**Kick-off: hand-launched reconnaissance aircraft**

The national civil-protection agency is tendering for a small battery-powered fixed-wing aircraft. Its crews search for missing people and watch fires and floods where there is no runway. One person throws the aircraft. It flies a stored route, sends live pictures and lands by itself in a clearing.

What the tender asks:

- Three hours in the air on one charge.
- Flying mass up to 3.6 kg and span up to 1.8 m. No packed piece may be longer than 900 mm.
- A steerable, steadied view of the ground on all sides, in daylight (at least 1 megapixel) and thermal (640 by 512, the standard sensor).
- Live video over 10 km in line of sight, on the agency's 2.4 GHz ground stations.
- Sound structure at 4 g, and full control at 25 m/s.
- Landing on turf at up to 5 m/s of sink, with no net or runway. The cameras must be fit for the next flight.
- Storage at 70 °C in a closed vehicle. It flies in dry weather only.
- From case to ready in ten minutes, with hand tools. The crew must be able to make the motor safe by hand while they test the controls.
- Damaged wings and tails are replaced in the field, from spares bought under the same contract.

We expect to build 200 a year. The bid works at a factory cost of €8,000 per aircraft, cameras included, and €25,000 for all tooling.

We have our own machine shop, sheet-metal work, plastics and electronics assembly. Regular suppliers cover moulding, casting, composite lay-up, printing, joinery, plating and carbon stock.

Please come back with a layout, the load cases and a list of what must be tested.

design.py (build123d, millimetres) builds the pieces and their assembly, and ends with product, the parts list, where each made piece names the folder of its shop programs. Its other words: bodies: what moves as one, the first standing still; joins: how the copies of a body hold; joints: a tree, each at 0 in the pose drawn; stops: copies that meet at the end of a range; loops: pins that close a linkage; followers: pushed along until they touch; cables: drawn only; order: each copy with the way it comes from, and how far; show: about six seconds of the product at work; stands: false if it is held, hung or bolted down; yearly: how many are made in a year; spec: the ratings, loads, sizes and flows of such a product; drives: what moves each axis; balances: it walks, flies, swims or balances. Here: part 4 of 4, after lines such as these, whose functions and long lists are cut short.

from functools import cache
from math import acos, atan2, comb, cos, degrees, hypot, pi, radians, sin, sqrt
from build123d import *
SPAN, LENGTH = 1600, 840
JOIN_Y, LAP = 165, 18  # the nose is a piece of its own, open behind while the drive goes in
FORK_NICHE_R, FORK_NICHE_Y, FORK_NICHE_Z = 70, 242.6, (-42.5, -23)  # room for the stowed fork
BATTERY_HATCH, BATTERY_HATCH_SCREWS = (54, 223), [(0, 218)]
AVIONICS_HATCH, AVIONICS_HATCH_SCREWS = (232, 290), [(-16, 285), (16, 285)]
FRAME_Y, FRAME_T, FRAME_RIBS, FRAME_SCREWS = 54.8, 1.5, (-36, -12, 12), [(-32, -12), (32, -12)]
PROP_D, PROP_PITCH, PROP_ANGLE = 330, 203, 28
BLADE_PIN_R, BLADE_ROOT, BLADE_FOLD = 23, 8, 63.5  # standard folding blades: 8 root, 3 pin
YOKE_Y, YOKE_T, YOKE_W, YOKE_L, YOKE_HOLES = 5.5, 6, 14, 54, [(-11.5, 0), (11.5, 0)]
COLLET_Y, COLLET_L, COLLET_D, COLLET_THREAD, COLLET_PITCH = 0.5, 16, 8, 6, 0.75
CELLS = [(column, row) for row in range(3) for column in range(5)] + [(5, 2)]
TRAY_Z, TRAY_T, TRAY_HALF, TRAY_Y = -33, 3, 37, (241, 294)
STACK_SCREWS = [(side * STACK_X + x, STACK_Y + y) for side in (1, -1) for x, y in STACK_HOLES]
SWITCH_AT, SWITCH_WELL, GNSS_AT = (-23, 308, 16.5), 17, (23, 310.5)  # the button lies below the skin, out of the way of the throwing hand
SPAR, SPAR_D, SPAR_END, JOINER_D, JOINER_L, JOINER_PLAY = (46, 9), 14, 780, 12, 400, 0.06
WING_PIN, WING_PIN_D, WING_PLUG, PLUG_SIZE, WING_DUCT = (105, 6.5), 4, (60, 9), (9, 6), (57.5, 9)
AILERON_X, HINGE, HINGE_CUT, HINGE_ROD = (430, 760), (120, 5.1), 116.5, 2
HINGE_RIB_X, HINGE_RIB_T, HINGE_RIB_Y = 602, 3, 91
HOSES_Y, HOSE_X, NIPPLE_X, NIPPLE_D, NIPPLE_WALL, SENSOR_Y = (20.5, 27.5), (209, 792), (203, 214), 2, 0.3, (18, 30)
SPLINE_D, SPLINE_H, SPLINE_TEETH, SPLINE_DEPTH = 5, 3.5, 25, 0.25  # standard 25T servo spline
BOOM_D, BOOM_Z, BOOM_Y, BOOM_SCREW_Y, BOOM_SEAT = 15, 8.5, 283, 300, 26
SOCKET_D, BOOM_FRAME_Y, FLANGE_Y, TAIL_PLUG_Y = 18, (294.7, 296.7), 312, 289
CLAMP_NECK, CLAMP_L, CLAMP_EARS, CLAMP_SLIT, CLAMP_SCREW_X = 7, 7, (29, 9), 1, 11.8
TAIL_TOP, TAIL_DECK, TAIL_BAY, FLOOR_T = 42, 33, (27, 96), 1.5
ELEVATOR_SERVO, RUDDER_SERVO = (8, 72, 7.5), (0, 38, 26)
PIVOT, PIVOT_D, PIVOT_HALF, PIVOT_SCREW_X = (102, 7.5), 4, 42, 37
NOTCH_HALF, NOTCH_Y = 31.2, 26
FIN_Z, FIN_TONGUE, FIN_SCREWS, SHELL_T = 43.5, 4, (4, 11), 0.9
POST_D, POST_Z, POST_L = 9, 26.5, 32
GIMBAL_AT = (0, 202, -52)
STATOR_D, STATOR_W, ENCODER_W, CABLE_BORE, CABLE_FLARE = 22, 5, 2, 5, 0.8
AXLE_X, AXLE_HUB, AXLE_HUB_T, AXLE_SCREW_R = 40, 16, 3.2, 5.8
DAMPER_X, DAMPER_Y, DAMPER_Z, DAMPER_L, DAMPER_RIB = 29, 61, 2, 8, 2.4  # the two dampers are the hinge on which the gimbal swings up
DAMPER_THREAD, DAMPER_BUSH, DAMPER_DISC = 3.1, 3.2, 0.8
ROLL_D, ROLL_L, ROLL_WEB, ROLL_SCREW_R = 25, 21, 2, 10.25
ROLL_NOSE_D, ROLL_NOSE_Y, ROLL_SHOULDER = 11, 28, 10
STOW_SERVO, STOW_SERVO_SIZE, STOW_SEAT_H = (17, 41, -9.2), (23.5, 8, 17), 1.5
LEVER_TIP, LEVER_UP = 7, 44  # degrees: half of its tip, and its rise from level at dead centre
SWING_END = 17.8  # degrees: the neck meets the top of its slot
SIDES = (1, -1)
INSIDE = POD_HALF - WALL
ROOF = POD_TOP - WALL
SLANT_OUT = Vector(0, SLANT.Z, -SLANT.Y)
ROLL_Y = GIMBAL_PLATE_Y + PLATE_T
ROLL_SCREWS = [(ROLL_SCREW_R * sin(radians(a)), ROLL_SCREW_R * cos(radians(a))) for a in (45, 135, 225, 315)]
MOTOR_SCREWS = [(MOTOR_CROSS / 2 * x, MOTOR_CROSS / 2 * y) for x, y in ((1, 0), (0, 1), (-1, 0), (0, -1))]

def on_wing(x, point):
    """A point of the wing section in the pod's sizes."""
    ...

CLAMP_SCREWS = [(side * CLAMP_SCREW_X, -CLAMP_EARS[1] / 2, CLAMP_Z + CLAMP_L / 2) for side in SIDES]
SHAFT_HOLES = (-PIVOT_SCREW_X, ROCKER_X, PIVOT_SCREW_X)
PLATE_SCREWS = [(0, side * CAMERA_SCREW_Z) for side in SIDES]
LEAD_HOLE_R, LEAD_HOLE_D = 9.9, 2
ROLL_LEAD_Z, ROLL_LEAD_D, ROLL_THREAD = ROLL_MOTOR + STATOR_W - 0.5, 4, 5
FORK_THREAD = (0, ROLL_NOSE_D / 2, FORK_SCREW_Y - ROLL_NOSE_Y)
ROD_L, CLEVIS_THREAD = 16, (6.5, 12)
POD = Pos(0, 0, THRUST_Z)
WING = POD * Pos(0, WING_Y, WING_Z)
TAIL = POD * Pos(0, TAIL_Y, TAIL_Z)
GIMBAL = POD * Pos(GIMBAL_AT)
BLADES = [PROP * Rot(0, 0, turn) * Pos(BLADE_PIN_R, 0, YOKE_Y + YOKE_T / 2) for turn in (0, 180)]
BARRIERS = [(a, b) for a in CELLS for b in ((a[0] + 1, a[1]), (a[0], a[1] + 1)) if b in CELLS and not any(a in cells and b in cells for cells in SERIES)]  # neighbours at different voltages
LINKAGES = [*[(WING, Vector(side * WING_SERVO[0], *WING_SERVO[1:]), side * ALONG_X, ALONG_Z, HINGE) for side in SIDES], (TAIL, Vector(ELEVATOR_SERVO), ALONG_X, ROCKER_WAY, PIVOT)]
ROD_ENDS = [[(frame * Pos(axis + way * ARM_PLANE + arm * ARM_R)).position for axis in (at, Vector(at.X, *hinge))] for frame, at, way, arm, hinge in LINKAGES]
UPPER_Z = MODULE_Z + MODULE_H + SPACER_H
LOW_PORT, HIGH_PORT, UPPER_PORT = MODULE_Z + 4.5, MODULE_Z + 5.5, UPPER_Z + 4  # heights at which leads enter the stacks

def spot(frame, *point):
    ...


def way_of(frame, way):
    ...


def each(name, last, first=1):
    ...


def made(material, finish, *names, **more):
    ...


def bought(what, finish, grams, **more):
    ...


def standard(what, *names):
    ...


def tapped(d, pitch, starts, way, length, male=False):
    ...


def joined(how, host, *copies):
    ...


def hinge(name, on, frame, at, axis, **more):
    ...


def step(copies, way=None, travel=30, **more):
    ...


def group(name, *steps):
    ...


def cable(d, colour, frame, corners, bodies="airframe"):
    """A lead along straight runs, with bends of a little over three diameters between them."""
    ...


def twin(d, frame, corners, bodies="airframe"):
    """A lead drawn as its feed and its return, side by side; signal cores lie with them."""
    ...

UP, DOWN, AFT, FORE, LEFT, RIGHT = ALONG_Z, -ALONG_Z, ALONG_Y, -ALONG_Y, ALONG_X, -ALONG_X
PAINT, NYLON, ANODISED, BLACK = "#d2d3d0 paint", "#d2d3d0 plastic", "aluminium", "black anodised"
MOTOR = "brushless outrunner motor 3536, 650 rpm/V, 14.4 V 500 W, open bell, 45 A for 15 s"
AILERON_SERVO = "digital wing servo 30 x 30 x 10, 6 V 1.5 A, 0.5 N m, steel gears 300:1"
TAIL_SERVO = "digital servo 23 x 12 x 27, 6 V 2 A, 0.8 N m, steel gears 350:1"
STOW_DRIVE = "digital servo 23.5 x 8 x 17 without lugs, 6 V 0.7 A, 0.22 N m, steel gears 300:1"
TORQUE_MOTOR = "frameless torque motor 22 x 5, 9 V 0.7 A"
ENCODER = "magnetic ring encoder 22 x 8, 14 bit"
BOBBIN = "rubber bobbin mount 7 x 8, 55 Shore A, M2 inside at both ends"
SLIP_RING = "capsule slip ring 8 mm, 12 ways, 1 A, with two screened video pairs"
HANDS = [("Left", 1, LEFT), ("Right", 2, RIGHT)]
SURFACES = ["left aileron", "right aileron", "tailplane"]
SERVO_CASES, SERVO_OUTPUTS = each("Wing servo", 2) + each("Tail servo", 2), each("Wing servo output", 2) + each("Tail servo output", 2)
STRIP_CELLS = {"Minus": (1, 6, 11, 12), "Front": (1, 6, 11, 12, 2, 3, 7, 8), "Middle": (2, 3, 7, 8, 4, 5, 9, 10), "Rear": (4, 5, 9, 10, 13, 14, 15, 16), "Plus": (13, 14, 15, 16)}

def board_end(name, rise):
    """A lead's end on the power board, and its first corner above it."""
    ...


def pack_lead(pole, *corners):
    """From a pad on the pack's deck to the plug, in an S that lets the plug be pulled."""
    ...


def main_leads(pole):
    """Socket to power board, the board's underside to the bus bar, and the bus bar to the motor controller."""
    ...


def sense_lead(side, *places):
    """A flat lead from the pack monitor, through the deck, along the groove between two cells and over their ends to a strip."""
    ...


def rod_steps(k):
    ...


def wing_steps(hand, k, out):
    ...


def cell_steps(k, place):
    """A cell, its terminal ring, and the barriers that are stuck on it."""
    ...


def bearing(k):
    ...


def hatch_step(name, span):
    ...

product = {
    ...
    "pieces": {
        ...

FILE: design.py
        **made("aluminium 5052-H32", ANODISED, "Avionics tray", threads=tapped(3, 0.5, STACK_SCREWS, UP, TRAY_T)),
        **made("aluminium 6061-T6", ANODISED, "Firewall", "Trunnion", "Bearing spacer", "Stow lever"),
        **made("aluminium 6061-T6", ANODISED, "Boom socket", threads=tapped(2.5, 0.45, [(x, -y, z) for x, y, z in CLAMP_SCREWS], FORE, (CLAMP_EARS[1] - CLAMP_SLIT) / 2)),
        **made("aluminium 6061-T6", ANODISED, "Roll housing", threads=tapped(2, 0.4, ROLL_SCREWS, UP, ROLL_THREAD)),
        **made("aluminium 7075-T6", ANODISED, "Roll shaft", threads=tapped(2, 0.4, [FORK_THREAD], FORE, (ROLL_NOSE_D - CABLE_BORE) / 2)),
        **made("aluminium 7075-T6", ANODISED, "Tilt axle", threads=tapped(2, 0.4, [(0, side * AXLE_SCREW_R) for side in SIDES], UP, AXLE_HUB_T)),
        **made("aluminium 7075-T6", ANODISED, "Fin post", threads=tapped(2, 0.4, [(-POST_D / 2, 0, FIN_Z - POST_Z + z) for z in FIN_SCREWS], LEFT, 2.4)),
        **made("aluminium 7075-T6", BLACK, "Backplate", "Propeller yoke"),
        **made("aluminium 7075-T6", BLACK, "Collet", threads=tapped(COLLET_D, COLLET_PITCH, [(0, 0, 0)], UP, COLLET_THREAD, male=True)),
        **made("aluminium 7075-T6", BLACK, "Spinner", threads=tapped(COLLET_D, COLLET_PITCH, [(0, 0, 0)], UP, YOKE_Y)),
        **made("stainless steel 303", "stainless steel", "Tailplane shaft", threads=tapped(2, 0.4, [(x, 0, -PIVOT_D / 2) for x in SHAFT_HOLES], UP, PIVOT_D)),
        **made("stainless steel 304", "stainless steel", "Pitot nipple"),
        **made("FR4", "green plastic", "Power board"),
        "Motor stator": bought(MOTOR, "dark grey paint", 62, threads=tapped(3, 0.5, MOTOR_SCREWS, UP, 6)),
        "Motor rotor": bought(MOTOR, "steel", 50),
        "Motor controller": bought("brushless motor controller 50 A, 4S, with brake, propeller parking, timed current limit and low-voltage cut-off", "blue plastic", 16),
        "Park sensor": bought("Hall sensor board 6 x 16, 5 V", "green plastic", 0.4),
        "Propeller blade": bought("folding propeller blade 13 x 8, root 8", "black plastic", 10, material="PA6-GF30"),
        "Cell": bought("lithium-ion cell 21700, 3.6 V 5 Ah", "#3c8f6e paint", 69, material="steel DC01"),
        "Terminal ring": bought("self-adhesive fish-paper insulator ring 21 x 10 x 0.4", "#2f5d46 plastic", 0.1, material="card"),
        "Cell barrier": bought("self-adhesive fish-paper strip 12 x 69 x 0.25", "#2f5d46 plastic", 0.25, material="card"),
        "Pack wrap": bought("self-adhesive glass-cloth tape 54 x 0.25", "#22406e fabric", 6, material="fabric"),
        "Lifting loop": bought("polyester webbing 6 x 0.5, sewn into a loop", "red fabric", 0.7, material="fabric"),
        # This board cuts the whole pack off at deep discharge or short circuit.
        "Pack monitor": bought("4S 50 A protection and balancing board 50 x 25 with thermistor", "green plastic", 8),
        "Main fuse": bought("sealed ceramic fuse 50 A 32 V on a 28 x 12 carrier with solder pads", "white plastic", 3),
        "Battery strap": bought("hook-and-loop strap 10 x 260 with a sewn end stop", "black fabric", 2, material="fabric"),
        "Battery plug": bought("XT60 plug, 60 A", "yellow plastic", 4),
        "Battery socket": bought("XT60 socket, 60 A", "yellow plastic", 4),
        "Video computer": bought("video computer module 9 V 5 W", "dark grey paint", 32),
        "Radio": bought("digital video and data radio 9 V 7 W", "dark grey paint", 45),
        "Gimbal controller": bought("gimbal controller board 9 V with roll motor driver 1.5 A and servo port 6 V 1 A", "green plastic", 9),
        "Autopilot": bought("autopilot board 5 V 1.5 W with damped gyros, barometer and log card", "black plastic", 16),
        "Stack spacer": bought("nylon spacer 3.2 x 4", "white plastic", 0.1, material="PA6"),
        "Antenna": bought("adhesive film antenna 2.4 GHz", "black plastic", 1),
        "Satellite receiver": bought("GNSS receiver module with compass 5 V", "#c9b48a plastic", 9),
        "Airspeed sensor": bought("differential pressure sensor module 5 V", "green plastic", 3),
        "Pitot tube": bought("pitot-static probe 4 x 100", PAINT, 2, material="aluminium 6061-T6"),
        "Pitot hose": bought("silicone hose 1.7 x 3", "white rubber", 3.2, material="silicone"),  # drawn unstretched
        "Arming switch": bought("sealed latching push switch for a 7 hole, 30 V 1 A", "black plastic", 3, threads=tapped(7, 0.75, [(0, 0, 3)], DOWN, 4, male=True)),
        "Switch nut": bought("panel nut M7 x 0.75", "steel", 0.6, threads=tapped(7, 0.75, [(0, 0, 0)], UP, 1.8)),
        **{f"{end} {half}": bought(f"keyed {half}, 6 ways, 3 A", "black plastic", 0.6) for end in ("Wing", "Tail") for half in ("plug", "socket")},
        "Wing joiner": bought(f"carbon fibre joiner tube, ground to {JOINER_D - JOINER_PLAY:g} h8, bore 8, 400 long", "black plastic", 38, material="carbon fibre"),
        "Spar": bought("carbon fibre tube 14 x 12 x 738, mandrel-wound, bore H8", "black plastic", 47, material="carbon fibre"),
        "Boom": bought("carbon fibre tube 15 x 13 x 407, ends ground h8, one wall drilled, painted between the ends", PAINT, 28, material="carbon fibre"),
        "Hinge rod": bought("carbon fibre rod 2 x 377, ground h8", "black plastic", 2, material="carbon fibre"),
        "Rim strip": bought("carbon fibre strip 4 x 1 x 195", "black plastic", 1.2, material="carbon fibre"),
        "Wing servo": bought(AILERON_SERVO, "#a02828 paint", 22),
        "Wing servo output": bought(AILERON_SERVO, "steel", 1.5, threads=tapped(2, 0.4, [(0, 0, SPLINE_H)], DOWN, 5)),
        "Tail servo": bought(TAIL_SERVO, "#a02828 paint", 19),
        "Tail servo output": bought(TAIL_SERVO, "steel", 1.5, threads=tapped(2, 0.4, [(0, 0, SPLINE_H)], DOWN, 5)),
        "Stow servo": bought(STOW_DRIVE, "#a02828 paint", 7),
        "Stow servo output": bought(STOW_DRIVE, "steel", 1.5, threads=tapped(2, 0.4, [(0, 0, SPLINE_H)], DOWN, 5)),
        "Servo arm": bought("splined servo arm 25T, 12 mm", "black plastic", 0.4, material="PA6-GF30"),
        "Clevis": bought("clevis M2", "black plastic", 0.3, material="PA6-GF30", threads=tapped(2, 0.4, [(CLEVIS_THREAD[1], 0, 0)], RIGHT, CLEVIS_THREAD[1] - CLEVIS_THREAD[0])),
        "Clevis pin": bought("knurled pin 2 h8 x 5", "steel", 0.1),
        "Damper": bought(BOBBIN, "black rubber", 0.65, threads=tapped(2, 0.4, [(0, 0, 0)], UP, DAMPER_THREAD)),
        "Damper end": bought(BOBBIN, "zinc steel", 0.35, threads=tapped(2, 0.4, [(0, 0, DAMPER_L)], DOWN, DAMPER_THREAD)),
        "Gimbal rest": bought("self-adhesive rubber pad 18 x 6 x 1.1", "black rubber", 0.15, material="rubber EPDM"),
        "Tilt lead sleeve": bought("silicone grommet sleeve 2 x 1.4", "black rubber", 0.05, material="silicone"),
        "Roll lead sleeve": bought("silicone grommet sleeve 4 x 2.8", "black rubber", 0.05, material="silicone"),
        "Gimbal stator": bought(TORQUE_MOTOR, "copper", 9),
        "Gimbal rotor": bought(TORQUE_MOTOR, "steel", 2.5),
        "Encoder reader": bought(ENCODER, "green plastic", 1),
        "Encoder ring": bought(ENCODER, "dark grey plastic", 0.6),
        "Slip ring case": bought(SLIP_RING, "black plastic", 1.5),
        "Slip ring rotor": bought(SLIP_RING, "brass", 1),
        "Thermal camera": bought("thermal camera core 640 x 512 with 14 mm lens, 1 W", "black plastic", 24, threads=tapped(2, 0.4, PLATE_SCREWS, UP, 4.5)),
        "Daylight camera": bought("daylight zoom camera block 1280 x 960, 1 W", "black plastic", 20, threads=tapped(2, 0.4, PLATE_SCREWS, UP, 4.5)),
        "Thermal window": bought("germanium window 24 x 1", "#33363d plastic", 2.4, material="glass"),
        "Daylight window": bought("coated glass window 12 x 1", "#15171a plastic", 0.3, material="glass"),
        "Head board": bought("gimbal head board 9 V with inertial sensor, video line drivers and tilt motor driver 1.5 A", "green plastic", 2),
        **standard("BEARING 688", "Bearing outer", "Bearing inner"),
        **standard("INSERT M2x3", "Cover insert", "Cap insert", "Frame insert", "Floor insert", "Head insert", "Tiller insert"),
        **standard("INSERT M3x4", "Hatch insert", "Housing insert", "Board insert", "Tray insert", "Boom insert"),
        **standard("INSERT M4x6", "Wing insert"),
        **standard("ISO7380 M3x6", "Hatch screw", "Housing screw", "Board screw", "Tray screw"),
        **standard("ISO7380 M3x20", "Stack screw", "Blade bolt"),
        **standard("ISO7380 M3x12", "Boom screw"),
        **standard("ISO7380 M2.5x10", "Clamp screw"),
        **standard("ISO7380 M4x10", "Wing screw"),
        **standard("ISO7045 M2x4", "Damper screw", "Axle screw"),
        **standard("ISO7045 M2x5", "Spline screw", "Roll screw", "Camera screw", "Rib screw"),
        **standard("ISO7045 M2x6", "Cover screw", "Tiller screw"),
        **standard("ISO7045 M2x8", "Fin screw"),
        **standard("ISO7045 M2x10", "Rocker screw"),
        **standard("ISO4762 M2x5", "Plate screw"),
        **standard("ISO4762 M2x8", "Face screw", "Fork screw"),
        **standard("ISO10642 M2x5", "Floor screw", "Frame screw"),
        **standard("ISO10642 M2x6", "Tailplane screw"),
        **standard("ISO10642 M2x12", "Cap screw"),
        **standard("ISO10642 M3x8", "Motor screw"),
        **standard("TAPPING 2.2x6.5", "Servo screw", "Block screw"),
        **standard("MAGNET 6x3", "Park magnet"),
        **standard("FOOT 8x5", "Gimbal buffer"),
        **standard("ISO10511 M3", "Blade nut"),
        **standard("ISO4032 M2", "Rod nut"),
        **standard("ISO2338 4x16", "Incidence pin"),
        **standard("ROD M2x16", "Push rod"),
    },
    "bodies": {
        "airframe": ["Pod-1"],
        "propeller": ["Motor rotor-1", "Collet-1", "Backplate-1", "Propeller yoke-1", "Spinner-1", *each("Blade bolt", 2), *each("Blade nut", 2), *each("Park magnet", 2)],
        "upper blade": ["Propeller blade-1"],
        "lower blade": ["Propeller blade-2"],
        "stow lever": ["Stow lever-1", "Stow servo output-1", "Spline screw-5"],
        "camera swing": ["Gimbal plate-1", "Roll housing-1", "Gimbal stator-1", "Encoder reader-1", "Slip ring cap-1", "Slip ring case-1", "Roll lead sleeve-1",
                         *each("Bearing outer", 2), *each("Roll screw", 4), *each("Damper end", 2), *each("Damper screw", 2)],
        "camera roll": ["Camera fork-1", "Roll shaft-1", "Bearing spacer-1", "Slip ring rotor-1", "Fork screw-1", *each("Bearing inner", 4), *each("Gimbal rotor", 2),
                        *each("Encoder ring", 2), *each("Tilt axle", 2), *each("Axle screw", 4), *each("Ear cap", 2)],
        "camera tilt": ["Camera shell-1", "Camera face-1", "Camera plate-1", "Thermal camera-1", "Daylight camera-1", "Thermal window-1", "Daylight window-1", "Head board-1", "Gimbal stator-2",
                        "Encoder reader-2", "Balance ring-1", *each("Bearing outer", 4, 3), *each("Trunnion", 2), *each("Tilt lead sleeve", 2), *each("Head insert", 7), *each("Face screw", 5), *each("Plate screw", 2), *each("Camera screw", 4)],
        "left aileron": ["Left aileron-1"],
        "right aileron": ["Right aileron-1"],
        "tailplane": ["Tailplane-1", "Tailplane shaft-1", "Rocker-1", "Rocker screw-1", "Tiller insert-1", "Tiller screw-1", *each("Tailplane screw", 2)],
        "rudder": ["Fin-1", "Fin post-1", "Tail servo output-2", "Spline screw-4", *each("Fin screw", 2)],
        **{f"{name} arm": [SERVO_OUTPUTS[k - 1], f"Servo arm-{k}", f"Spline screw-{k}"] for k, name in enumerate(SURFACES, 1)},
        **{f"{name} rod": [f"Push rod-{k}", *[copy for piece in ("Clevis", "Clevis pin", "Rod nut") for copy in each(piece, 2 * k, 2 * k - 1)]] for k, name in enumerate(SURFACES, 1)},
    },
    # "glue" is epoxy on the structure, retaining compound in the gimbal's seats, peelable silicone on its caps and slip ring, heat-proof silicone under boards and the stow servo, and the own adhesive of paper, tape and pads
    # Screws and nuts take thread locker, but for those of hatches, wings and boom, which are undone in the field
    "joins": [
        *joined("press", "Pod-1", *each("Hatch insert", 3), *each("Housing insert", 4), *each("Board insert", 4), *each("Wing insert", 2), "Boom insert-1"),
        *joined("press", "Pod nose-1", *each("Frame insert", 2)),
        *joined("glue", "Pod nose-1", "Firewall-1", "Battery tray-1", "Motor controller-1", *each("Bus bar", 2), *each("Rim strip", 2)),
        *joined("glue", "Pod-1", "Pod nose-1", *each("Bus bar", 2), *each("Rim strip", 2), "Boom socket-1", "Tail socket-1", "Battery socket-1", "Satellite receiver-1", *each("Wing socket", 2)),
        *joined("press", "Camera housing-1", *each("Tray insert", 4)),
        *joined("glue", "Camera housing-1", *each("Antenna", 2), "Gimbal rest-1", "Stow servo-1"),
        *joined("glue", "Avionics tray-1", "Gimbal buffer-1"),
        *joined("tie", "Pod-1", "Battery strap-1"),  # it runs round the bar and shuts on itself by hook and loop
        *joined("glue", "Nose frame-1", "Park sensor-1"),
        *joined("glue", "Motor rotor-1", *each("Park magnet", 2)),
        *joined("clamp", "Motor rotor-1", "Collet-1"),  # a taper collet, drawn shut along its axis
        *joined("press", "Battery socket-1", "Battery plug-1"),
        *[[f"Cell-{k}", f"{name} strip-1", "weld"] for name, cells in STRIP_CELLS.items() for k in cells],
        *[[f"Cell-{k}", f"{hand} cell holder-1", "glue"] for hand, _, _ in HANDS for k in range(1, len(CELLS) + 1)],
        *[[f"Terminal ring-{k}", f"Cell-{k}", "glue"] for k in range(1, len(CELLS) + 1)],
        *[[f"Cell barrier-{k}", f"Cell-{CELLS.index(a) + 1}", "glue"] for k, (a, _) in enumerate(BARRIERS, 1)],
        *joined("glue", "Pack wrap-1", "Pack deck-1", *each("Cell", 5), *each("Cell", 16, 11)),
        *joined("glue", "Pack deck-1", "Pack monitor-1", "Main fuse-1"),
        ["Minus strip-1", "Pack monitor-1", "solder"], ["Plus strip-1", "Main fuse-1", "solder"],
        *[["Lifting loop-1", f"{hand} cell holder-1", "linked"] for hand, _, _ in HANDS],
        *[join for hand, k, _ in HANDS for join in (
            *joined("glue", f"Spar-{k}", f"Spar plug-{k}", f"{hand} wing core-1", f"{hand} root rib-1", f"{hand} tip rib-1"),
            *joined("glue", f"{hand} wing skin-1", f"{hand} wing core-1", f"{hand} root rib-1", f"{hand} tip rib-1", f"{hand} servo frame-1", f"Trailing strip-{k}", *each("Rear spar", 2 * k, 2 * k - 1)),
            *joined("glue", f"{hand} wing core-1", f"Hinge rib-{k}", f"{hand} servo frame-1", f"Trailing strip-{k}", *each("Rear spar", 2 * k, 2 * k - 1)),
            *joined("glue", f"{hand} root rib-1", f"Incidence pin-{k}", f"Wing plug-{k}"),
            *joined("press", f"{hand} servo frame-1", *each("Cover insert", 2 * k, 2 * k - 1)),
            *joined("press", f"{hand} tip rib-1", *each("Cap insert", 2 * k, 2 * k - 1)),
            *joined("press", f"Wing socket-{k}", f"Wing plug-{k}"))],
        *joined("glue", "Left tip cap-1", "Airspeed sensor-1"),
        *joined("glue", "Pitot mount-1", "Left wing skin-1", "Left wing core-1", "Pitot tube-1", *each("Pitot nipple", 2)),
        *[join for k in (1, 2) for join in joined("press", f"Pitot hose-{k}", f"Pitot nipple-{k}", "Airspeed sensor-1")],
        *[[f"Servo arm-{k}", SERVO_OUTPUTS[k - 1], "press"] for k in (1, 2, 3)],
        *[[f"Clevis pin-{k}", f"Clevis-{k}", "press"] for k in range(1, 7)],
        *joined("clamp", "Boom-1", "Boom socket-1"),
        *joined("glue", "Boom bung-1", "Boom-1", "Tail plug-1"),
        *joined("press", "Tail socket-1", "Tail plug-1"),
        *joined("press", "Tailplane-1", "Tiller insert-1"),
        *joined("glue", "Tail mount-1", "Boom-1"),
        *joined("press", "Tail mount-1", *each("Floor insert", 4), *each("Tailplane bush", 2)),
        *joined("glue", "Roll housing-1", *each("Bearing outer", 2), "Gimbal stator-1", "Encoder reader-1", "Slip ring cap-1", "Roll lead sleeve-1"),
        *joined("glue", "Roll shaft-1", *each("Bearing inner", 2), "Gimbal rotor-1", "Encoder ring-1", "Slip ring rotor-1"),
        *joined("glue", "Slip ring cap-1", "Slip ring case-1"),
        *joined("glue", "Camera fork-1", *each("Ear cap", 2)),
        *joined("glue", "Tilt axle-1", "Gimbal rotor-2", "Bearing inner-3"),
        *joined("glue", "Tilt axle-2", "Encoder ring-2", "Bearing inner-4"),
        *joined("glue", "Trunnion-1", "Gimbal stator-2", "Bearing outer-3", "Tilt lead sleeve-1"),
        *joined("glue", "Trunnion-2", "Balance ring-1", "Encoder reader-2", "Bearing outer-4", "Tilt lead sleeve-2"),
        *joined("glue", "Camera shell-1", *each("Trunnion", 2)),
        *joined("press", "Camera shell-1", *each("Head insert", 7)),
        *joined("glue", "Camera face-1", "Thermal window-1", "Daylight window-1"),
        *joined("glue", "Daylight camera-1", "Head board-1"),
    ],
    "joints": [
        hinge("propeller", "airframe", POD, (0, YOKE_Y, 0), FORE),
        # Spin holds the blades open; with the motor braked, the air folds them until they lie on the nose.
        # The controller parks the propeller level, by the two magnets in the rotor, so that neither blade hangs below the keel.
        *[hinge(name, "propeller", place, (0, 0, 0), FORE, range=[0, BLADE_FOLD], after={"propeller": 90 - PROP_ANGLE}, holds_by="load") for name, place in zip(("upper blade", "lower blade"), BLADES)],
        # The controller levels the roll and turns the glass up before the lever lifts. With the lever down, the gimbal's weight keeps it on its rest.
        hinge("stow lever", "airframe", GIMBAL, STOW_SERVO, AFT, range=[0, LEVER_TIP + LEVER_UP], after={"camera tilt": -90}),
        hinge("camera swing", "airframe", GIMBAL, (0, DAMPER_Y + DAMPER_L / 2, DAMPER_Z), RIGHT, range=[0, SWING_END], flexes="Damper-1"),
        hinge("camera roll", "camera swing", GIMBAL, (0, ROLL_Y, 0), AFT),
        hinge("camera tilt", "camera roll", GIMBAL, (0, 0, 0), LEFT, range=[-95, 95]),
        *[hinge(name, "airframe", WING, (side * HINGE_RIB_X, *HINGE), LEFT, range=[-20, 20]) for name, side in zip(SURFACES, SIDES)],
        hinge("tailplane", "airframe", TAIL, (0, *PIVOT), LEFT, range=[-20, 50]),
        hinge("rudder", "airframe", TAIL, (0, RUDDER_SERVO[1], TAIL_TOP), UP, range=[-25, 25]),
        *[hinge(f"{name} arm", "airframe", frame, at, LEFT) for name, (frame, at, *_) in zip(SURFACES, LINKAGES)],
        *[hinge(f"{name} rod", f"{name} arm", Pos(), near, LEFT) for name, (near, _) in zip(SURFACES, ROD_ENDS)],
    ],
    "loops": [{"between": [f"{name} rod", name], "at": list(far), "axis": [1, 0, 0]} for name, (_, far) in zip(SURFACES, ROD_ENDS)],
    "followers": [{"joint": "camera swing", "between": ["Camera fork-1", "Stow lever-1"], "toward": -1}],
    "stops": [
        *[{"joint": name, "at": at, "between": [f"Propeller blade-{k}", other]} for k, name in enumerate(("upper blade", "lower blade"), 1) for at, other in ((0, "Propeller yoke-1"), (BLADE_FOLD, "Pod nose-1"))],
        {"joint": "camera swing", "at": 0, "between": ["Gimbal plate-1", "Gimbal rest-1"]},
        {"joint": "camera swing", "at": SWING_END, "between": ["Camera fork-1", "Camera housing-1"]},
    ],
    "drives": [
        {"joint": "propeller", "by": ["Motor stator-1", "Motor rotor-1"], "rated": 0.4, "peak": 0.6, "speed": 54000},
        *[{"joint": name, "by": [f"Gimbal stator-{k}", f"Gimbal rotor-{k}"], "rated": 0.02, "peak": 0.05, "speed": 180} for k, name in enumerate(("camera roll", "camera tilt"), 1)],
        {"joint": "stow lever", "by": ["Stow servo-1", "Stow servo output-1"], "rated": 0.11, "peak": 0.22, "speed": 400},
        *[{"joint": name, "by": [case, output], "rated": rated, "peak": peak, "speed": 400}
          for name, case, output, (rated, peak) in zip(SURFACES + ["rudder"], SERVO_CASES, SERVO_OUTPUTS, [(0.3, 0.5)] * 2 + [(0.4, 0.8)] * 2)],
    ],
    # Rails. Battery, 14.4 V 288 Wh (16.8 to 11 V): through pack monitor, 50 A fuse, the XT60 (the isolator), the power board's shunt and motor switch
    #   and the bus bars to the 50 A motor controller: 5.4 A in cruise, 34 A at full power, 43 A for the first 10 s of a launch.
    #   From the power board's 10 A fuse, seven converters of 3 A, each with its own current limit: 6 V four times, one for each servo (2 A at stall, 3 A contacts);
    #   5 V for autopilot, receiver and airspeed sensor (0.4 A); 9 V for computer and radio (1.4 A); 9 V for gimbal, stow servo and cameras (2.4 A at most).
    # Propeller motor: three short phase leads, soldered to the motor controller before both go in; it senses the windings and brakes by shorting them.
    #   The park sensor has its supply and input on that controller.
    # Stop: the latching arming switch works the motor switch on the power board; open, the motor controller has no supply and the servos stay alive.
    # Servos: own drivers and sensors; autopilot pulses by the power board, then by the wing plugs or the tail plug.
    # Roll motor and encoder: gimbal controller, by the lead through the roll housing's side.
    # Stow servo: supply and pulses from the gimbal controller's 6 V port, by a lead along the keel.
    # Tilt motor, tilt encoder and cameras: head board, fed through the slip ring, the roll shaft, the fork and the right axle.
    #   That lead's crimped contacts pass the bores singly, and are clipped into their plug while the head is open.
    # Pictures: cameras, head board, two screened pairs through the slip ring, video computer, radio, antennas.
    # Small leads end in keyed plugs, which are left undrawn
    "cables": [
        pack_lead("minus", (-2, 112), (11, 125), (11, 147)),  # from the pack monitor's switch
        pack_lead("plus", (2, 129), (2, 144)),  # from the main fuse
        *main_leads("plus"), *main_leads("minus"),
        sense_lead(1, (1.6, 2.35), (1.14, 2.12)), sense_lead(1, (2.5, 2.18)), sense_lead(-1, (1.75, 2.25), (1.75, 1.18)), sense_lead(-1, (2.5, 2.18)),
        *[cable(0.3, colour, POD, [*board_end("throttle", 13), (x + 5, 231, 13), (x + 5, 224, 2), (x, 214, -1.5), (x, 184, -3), (x, 172.3, -9.5), (x, 166.3, -21), (x, 166.3, -47.3), (x, 64, -47.3), (x, 52, -43.5), (x - 3, 43, -36.2)])
          for colour, x in (("white", 9.6), ("black", 10.6))],  # flat throttle lead, between the bus bars
        *[cable(3.3, colour, POD, [(x, 30.8, -25.8), (x, 21, -17.4)]) for colour, x in (("red", -3.6), ("black", 0), ("blue", 3.6))],
        *twin(0.6, POD, [(0, FRAME_Y, -22.5), (0, 51, -24), (0, 50, -35), (0, 44, -35)]),  # park sensor
        *twin(0.9, POD, [*board_end("autopilot", 13), (-15, 283.5, 13), (-15, 283.5, UPPER_Z + 5.8)]),
        *twin(1.1, POD, [*board_end("payload", 19), (27.5, 283.5, 19), (27.5, 283.5, UPPER_Z + 5.8)]),
        *twin(1.1, POD, [*board_end("payload", 21), (32, 291.5, 17), (27, 292, HIGH_PORT), (27, 287, HIGH_PORT)]),
        *twin(1.1, POD, [(11, 287, LOW_PORT), (11, 294, LOW_PORT), (-11, 294, LOW_PORT), (-11, 287, LOW_PORT)]),  # computer to radio: supply and data
        *twin(0.9, POD, [(-17, 287, LOW_PORT), (-17, 292, LOW_PORT), (-17, 292, UPPER_PORT), (-17, 285, UPPER_PORT)]),  # radio to autopilot
        *twin(0.9, POD, [(-12, 249, UPPER_PORT), (-12, 244, UPPER_PORT), (12, 244, UPPER_PORT), (12, 249, UPPER_PORT)]),  # autopilot to gimbal controller
        cable(1.1, "black", POD, [(-27, 287, LOW_PORT), (-27, 296, LOW_PORT), (0.6 - INSIDE, 296, -15)]),  # coaxial leads of the antennas
        cable(1.1, "black", POD, [(-23, 287, LOW_PORT), (-23, 299, -24), (28, 299, -24), (INSIDE - 0.6, 296, -15)]),
        *twin(0.9, POD, [(23, 302, ROOF - 7), (23, 302, -10), (-24, 298, -10), (-24, 285, UPPER_PORT)]),  # satellite receiver
        *[cable(1, "white", POD, [(x, SWITCH_AT[1], -2.6), (x, SWITCH_AT[1], -7), (x, 291, -5), (x - 3, 283, 14), *board_end("arming", 14)[::-1]]) for x in (-25, -21)],
        *[core for name, side in (("left wing", 1), ("right wing", -1)) for core in (
            *twin(1, POD, [*board_end(name, 19), (side * 25, 236, 19), (side * 25, 228, 10), on_wing(side * 34, WING_PLUG)]),
            *twin(1, WING, [(side * 49, 58, 8.4), (side * 56, 57.5, 8.4), (side * 409, 57.5, 8.4), (side * 410, 67, 7)]))],
        *twin(0.7, POD, [*board_end("airspeed", 12.5), (22.5, 226, 12), (34, 226, 11.5)]),
        *twin(0.7, WING, [(49, 58, 10), (56, 57.5, 10), (795.5, 57.5, 10), (795.5, 52, 14), (795.5, 39, 14), (795.5, SENSOR_Y[1], 10)]),  # airspeed sensor
        *twin(1, POD, [*board_end("tail", 19), (0, 274.3, 19), (0, 274.3, BOOM_Z), (0, TAIL_PLUG_Y - 8, BOOM_Z)]),
        *[core for side, end in ((1, [(9, 709, BOOM_Z), (6.1, 712, BOOM_Z)]), (-1, [(-7.8, 717, BOOM_Z), (-11, 730, 7)]))
          for core in twin(1, POD, [(side * 2.5, TAIL_PLUG_Y + 7, BOOM_Z), (side * 5.1, 690, BOOM_Z), (side * 7.6, 696, BOOM_Z), *end])],
        *twin(1, POD, [(11, 265, -52), (18.5, 265, -52), (18.5, 281, -52), (21, 290, -40), (22, 291, UPPER_PORT), (22, 285, UPPER_PORT)], ["camera swing"] * 2 + ["airframe"] * 4),  # roll motor and encoder
        *twin(0.9, POD, [(15, 260, -62), (15, 276.5, -62), (15, 294.5, -38.5), (15, 294.5, UPPER_PORT), (16, 285, UPPER_PORT)]),  # stow servo
        *twin(0.9, POD, [(-1.3, 277.4, -52), (-1.3, 282, -52), (0, 290, -39), (4, 290, UPPER_PORT), (10, 285, UPPER_PORT)], ["camera swing"] * 2 + ["airframe"] * 3),  # slip ring to gimbal controller: supply and control
        *twin(0.9, POD, [(1.3, 277.4, -52), (1.3, 282, -52), (16, 291, -39), (16, 291, HIGH_PORT), (16, 287, HIGH_PORT)], ["camera swing"] * 2 + ["airframe"] * 3),  # slip ring to video computer: both pictures
        *twin(0.6, GIMBAL, [(0, ROLL_Y + ROLL_L - 3.5, 0), (0, 25.5, 0), (-25, 25.5, 0), (-31, 23, 0), (-35.5, 18.5, 0), (-41.2, 7.5, 0), (-41.6, 0, 0), (-23, 0, 0), (-22.6, 0, 15), (-17, -10, 17), (12, -10, 17), (12, -6, 12), (8, -3, 12)],
              ["camera roll"] * 7 + ["camera tilt"] * 6),  # slip ring to head board, with a loop that lets the cameras come out
        *[cable(0.5, colour, GIMBAL, [(31, y, z), (24.2, y, z), (23, y, z + 2), (16, y, z + 2)], "camera tilt") for colour, y, z in (("red", -0.3, 9.7), ("black", 0, 10.2), ("blue", 0.3, 9.7))],  # tilt motor
        *twin(0.5, GIMBAL, [(-31, 0, LEAD_HOLE_R), (-24.5, 0, LEAD_HOLE_R), (-20, -2, 11.5), (-10, -2, 12)], "camera tilt"),  # tilt encoder
        *[cable(0.3, "orange", GIMBAL, [(x, 11, 10.5), (x, 11, 12.5), (x, 9, 12.5)], "camera tilt") for x in (-7, 12)],  # flat leads of the cameras
    ],
    "order": [
        step("Pod-1"),
        step(each("Hatch insert", 3) + each("Board insert", 4) + each("Wing insert", 2), UP, 40), step("Boom insert-1", UP),
        step("Housing insert-1", LEFT), step("Housing insert-2", RIGHT), step(each("Housing insert", 4, 3), SLANT_OUT),
        step("Tail socket-1", AFT, 60), step("Boom socket-1", AFT, 60),
        step("Wing socket-1", LEFT), step("Wing socket-2", RIGHT), step("Satellite receiver-1", DOWN, 50), step("Arming switch-1", DOWN, 50), step("Switch nut-1", UP),
        group(
            "nose",
            step("Pod nose-1"), step(each("Frame insert", 2), AFT, JOIN_Y), step("Firewall-1", FORE), step("Motor plate-1", AFT, JOIN_Y),
            step(["Motor stator-1", "Motor rotor-1", "Motor controller-1"], AFT, JOIN_Y), step(each("Motor screw", 4), FORE), step(each("Park magnet", 2), AFT, JOIN_Y),
            step(each("Bus bar", 2), path=[[0, 0, 2], [0, 22, 0], [0, 0, 80]]), step("Battery tray-1", UP, 80),
            group("nose frame", step("Nose frame-1"), step("Park sensor-1", FORE)), step("@nose frame", path=[[0, 20, 0], [0, 0, 80]]), step(each("Frame screw", 2), AFT)),
        step(each("Rim strip", 2), FORE, 180), step("@nose", FORE, 60),
        step(["Battery socket-1", "Power board-1"], UP, 80), step(each("Board screw", 4), UP),

        group(
            "camera bay",
            step("Camera housing-1"), step(each("Tray insert", 4), UP, 45), step("Gimbal rest-1", UP, 70),
            step(["Stow servo-1", "Stow servo output-1"], path=[[0, 0, 1.8], [-12, 0, 0], [0, 6, 0], [0, 0, 70]]),
            step("Stow lever-1", FORE), step("Spline screw-5", FORE),  # the hub is pressed into its saddle while the servo's silicone sets
            group(
                "roll drive",
                step("Roll housing-1"), step("Gimbal plate-1", FORE), step(each("Roll screw", 4), FORE),
                step(bearing(1), AFT), step("Roll shaft-1", FORE), step("Bearing spacer-1", AFT), step(bearing(2), AFT),
                step(["Gimbal stator-1", "Gimbal rotor-1"], AFT), step(["Encoder reader-1", "Encoder ring-1"], AFT), step("Roll lead sleeve-1", LEFT),
                *[step([f"Damper-{k}", f"Damper end-{k}"], FORE) for k in (1, 2)], step(each("Damper screw", 2), AFT)),
            step("@roll drive", turn={"at": spot(POD, 0, FORK_NICHE_Y, GIMBAL_AT[2] + ROLL_D / 2), "axis": [1, 0, 0], "angle": 22}, path=[[0, 4, 9], [0, 9, 5], [0, 0, 70]]), step(each("Rib screw", 2), FORE, 40),
            group("slip ring", step("Slip ring cap-1"), step(["Slip ring case-1", "Slip ring rotor-1"], AFT)), step("@slip ring", path=[[0, 4, 0], [0, 0, 70]]),
            step("Camera fork-1", FORE, 40), step("Fork screw-1", DOWN),
            group(
                "head",
                step("Camera shell-1"), step(each("Head insert", 7), FORE, 40),
                step("Trunnion-1", LEFT), step("Tilt lead sleeve-1", LEFT), step(bearing(3), LEFT), step(["Gimbal stator-2", "Gimbal rotor-2"], LEFT), step("Tilt axle-1", LEFT),
                step("Trunnion-2", RIGHT), step("Tilt lead sleeve-2", RIGHT), step(bearing(4), RIGHT), step(["Encoder reader-2", "Encoder ring-2"], RIGHT), step("Balance ring-1", RIGHT), step("Tilt axle-2", RIGHT)),
            step("@head", FORE, 50), step(each("Axle screw", 2), LEFT), step(each("Axle screw", 4, 3), RIGHT),
            group("cameras", step("Camera plate-1"), step(["Thermal camera-1", "Daylight camera-1"], FORE), step(each("Camera screw", 4), AFT), step("Head board-1", UP)),
            step("@cameras", FORE, 40), step(each("Plate screw", 2), FORE, 40),
            group("face", step("Camera face-1"), step(["Thermal window-1", "Daylight window-1"], FORE)), step("@face", FORE), step(each("Face screw", 5), FORE),
            step("Ear cap-1", LEFT), step("Ear cap-2", RIGHT),
            group("tray", step("Avionics tray-1"), step("Gimbal buffer-1", DOWN)), step("@tray", UP, 45), step(each("Tray screw", 4), UP, 45),
            step(["Video computer-1", "Radio-1"], UP, 45), step(each("Stack spacer", 8), UP), step(["Gimbal controller-1", "Autopilot-1"], UP), step(each("Stack screw", 8), UP, 45),
            step("Antenna-1", path=[[-3, 0, 0], [0, 0, 30]]), step("Antenna-2", path=[[3, 0, 0], [0, 0, 30]])),
        step("@camera bay", DOWN, 70),
        step("Housing screw-1", LEFT), step("Housing screw-2", RIGHT), step(each("Housing screw", 4, 3), SLANT_OUT),
        group(
            "tail",
            step("Tail mount-1"), step(each("Floor insert", 4), DOWN), step("Tailplane bush-1", LEFT), step("Tailplane bush-2", RIGHT), step("Boom-1", FORE, 40),
            group("tail plug", step("Boom bung-1"), step("Tail plug-1", FORE)), step("@tail plug", FORE),
            group("fin drive", step(["Tail servo-2", "Tail servo output-2"]), step("Fin post-1", UP), step("Spline screw-4", UP, 40)),
            step("Fin bearing-1", UP), step(each("Block screw", 2), LEFT), step(each("Block screw", 4, 3), RIGHT),
            step("@fin drive", DOWN, 70), step(each("Servo screw", 4, 3), DOWN, 40),  # the post centres the servo before its screws are tightened
            group("tail floor", step("Tail floor-1"), step(["Tail servo-1", "Tail servo output-1"], UP), step(each("Servo screw", 2), LEFT), step("Servo arm-3", LEFT), step("Spline screw-3", LEFT)),
            step("@tail floor", DOWN), step(each("Floor screw", 4), DOWN),
            step("Rocker-1", UP), step("Tailplane shaft-1", LEFT, 90), step("Rocker screw-1", UP), *rod_steps(3),
            group("tailplane", step("Tailplane-1"), step("Tiller insert-1", UP)), step("@tailplane", DOWN), step(each("Tailplane screw", 2), DOWN), step("Tiller screw-1", UP),
            step("Fin-1", UP), step(each("Fin screw", 2), LEFT)),
        step("@tail", AFT, 60), step("Boom screw-1", UP), step(each("Clamp screw", 2), UP),
        step("Wing joiner-1", LEFT, 260),
        *[one for hand, k, out in HANDS for one in (wing_steps(hand, k, out), step(f"@{hand} wing", out, 190))],
        step(each("Wing screw", 2), UP),
        group(
            "battery",
            *[one for k, place in enumerate(CELLS, 1) for one in cell_steps(k, place)],
            step("Pack wrap-1", in_place="wound"), step("Pack deck-1", UP), step(["Pack monitor-1", "Main fuse-1"], UP),
            step(["Front strip-1", "Rear strip-1"], LEFT), step(["Minus strip-1", "Middle strip-1", "Plus strip-1"], RIGHT),
            step("Left cell holder-1", LEFT), step("Right cell holder-1", RIGHT), step("Lifting loop-1", in_place="threaded")),
        step("@battery", UP, 80), step("Battery strap-1", in_place="threaded"), step("Battery plug-1", path=[[0, -6, 0], [0, 0, 30]]),
        hatch_step("Battery hatch-1", BATTERY_HATCH), hatch_step("Avionics hatch-1", AVIONICS_HATCH), step(each("Hatch screw", 3), UP),
        step("Collet-1", FORE), step("Backplate-1", FORE),
        group("blades", step("Propeller yoke-1"), *[one for k, place in enumerate(BLADES, 1) for one in (
            step(f"Propeller blade-{k}", way_of(place, LEFT)), step(f"Blade bolt-{k}", way_of(place, AFT)), step(f"Blade nut-{k}", way_of(place, FORE)))]),
        step("@blades", FORE), step("Spinner-1", FORE),
    ],
    "show": [
        {"move": {"propeller": 720, "camera tilt": 45, "tailplane": 8}, "seconds": 1.2, "steady": True},
        {"move": {"propeller": 1440, "left aileron": 20, "right aileron": -20, "rudder": -20, "camera roll": 60, "camera tilt": 85}, "seconds": 1.2, "steady": True},
        {"move": {"propeller": 2340, "left aileron": -20, "right aileron": 20, "rudder": 20, "camera roll": -60, "tailplane": -10}, "seconds": 1.5, "steady": True},
        {"move": {"propeller": 2880, "left aileron": 0, "right aileron": 0, "rudder": 0, "camera roll": 0, "camera tilt": -90, "tailplane": 0}, "seconds": 1.2, "steady": True},
        {"move": {"propeller": 2970 - PROP_ANGLE}, "seconds": 0.3},
        {"move": {"upper blade": BLADE_FOLD, "lower blade": BLADE_FOLD, "stow lever": LEVER_TIP + LEVER_UP, "tailplane": 50}, "seconds": 1},
    ],
    "balances": True,
    "stands": False,
    "spec": {
        "size": [SPAN, LENGTH, None], "grams": 3200, "volts": 14.4, "watts": 94, "run_hours": 3,  # watts: the mean draw in flight
        "loads": [  # full thrust, each wing's net lift at 4 g, and the tail's air loads at 25 m/s
            {"on": "Propeller yoke-1", "newtons": 28, "way": list(FORE), "at": spot(POD, 0, YOKE_Y, 0)},
            *[{"on": f"Spar-{k}", "newtons": 45, "way": list(UP), "at": spot(WING, out.X * 360, *SPAR)} for _, k, out in HANDS],
            {"on": "Tailplane-1", "newtons": 11, "way": list(DOWN), "at": spot(TAIL, 0, PIVOT[0] + NOTCH_Y, PIVOT[1])},
            {"on": "Fin-1", "newtons": 6, "way": list(LEFT), "at": spot(TAIL, 0, RUDDER_SERVO[1] + 17, FIN_Z + 70)},
        ],
    },
}
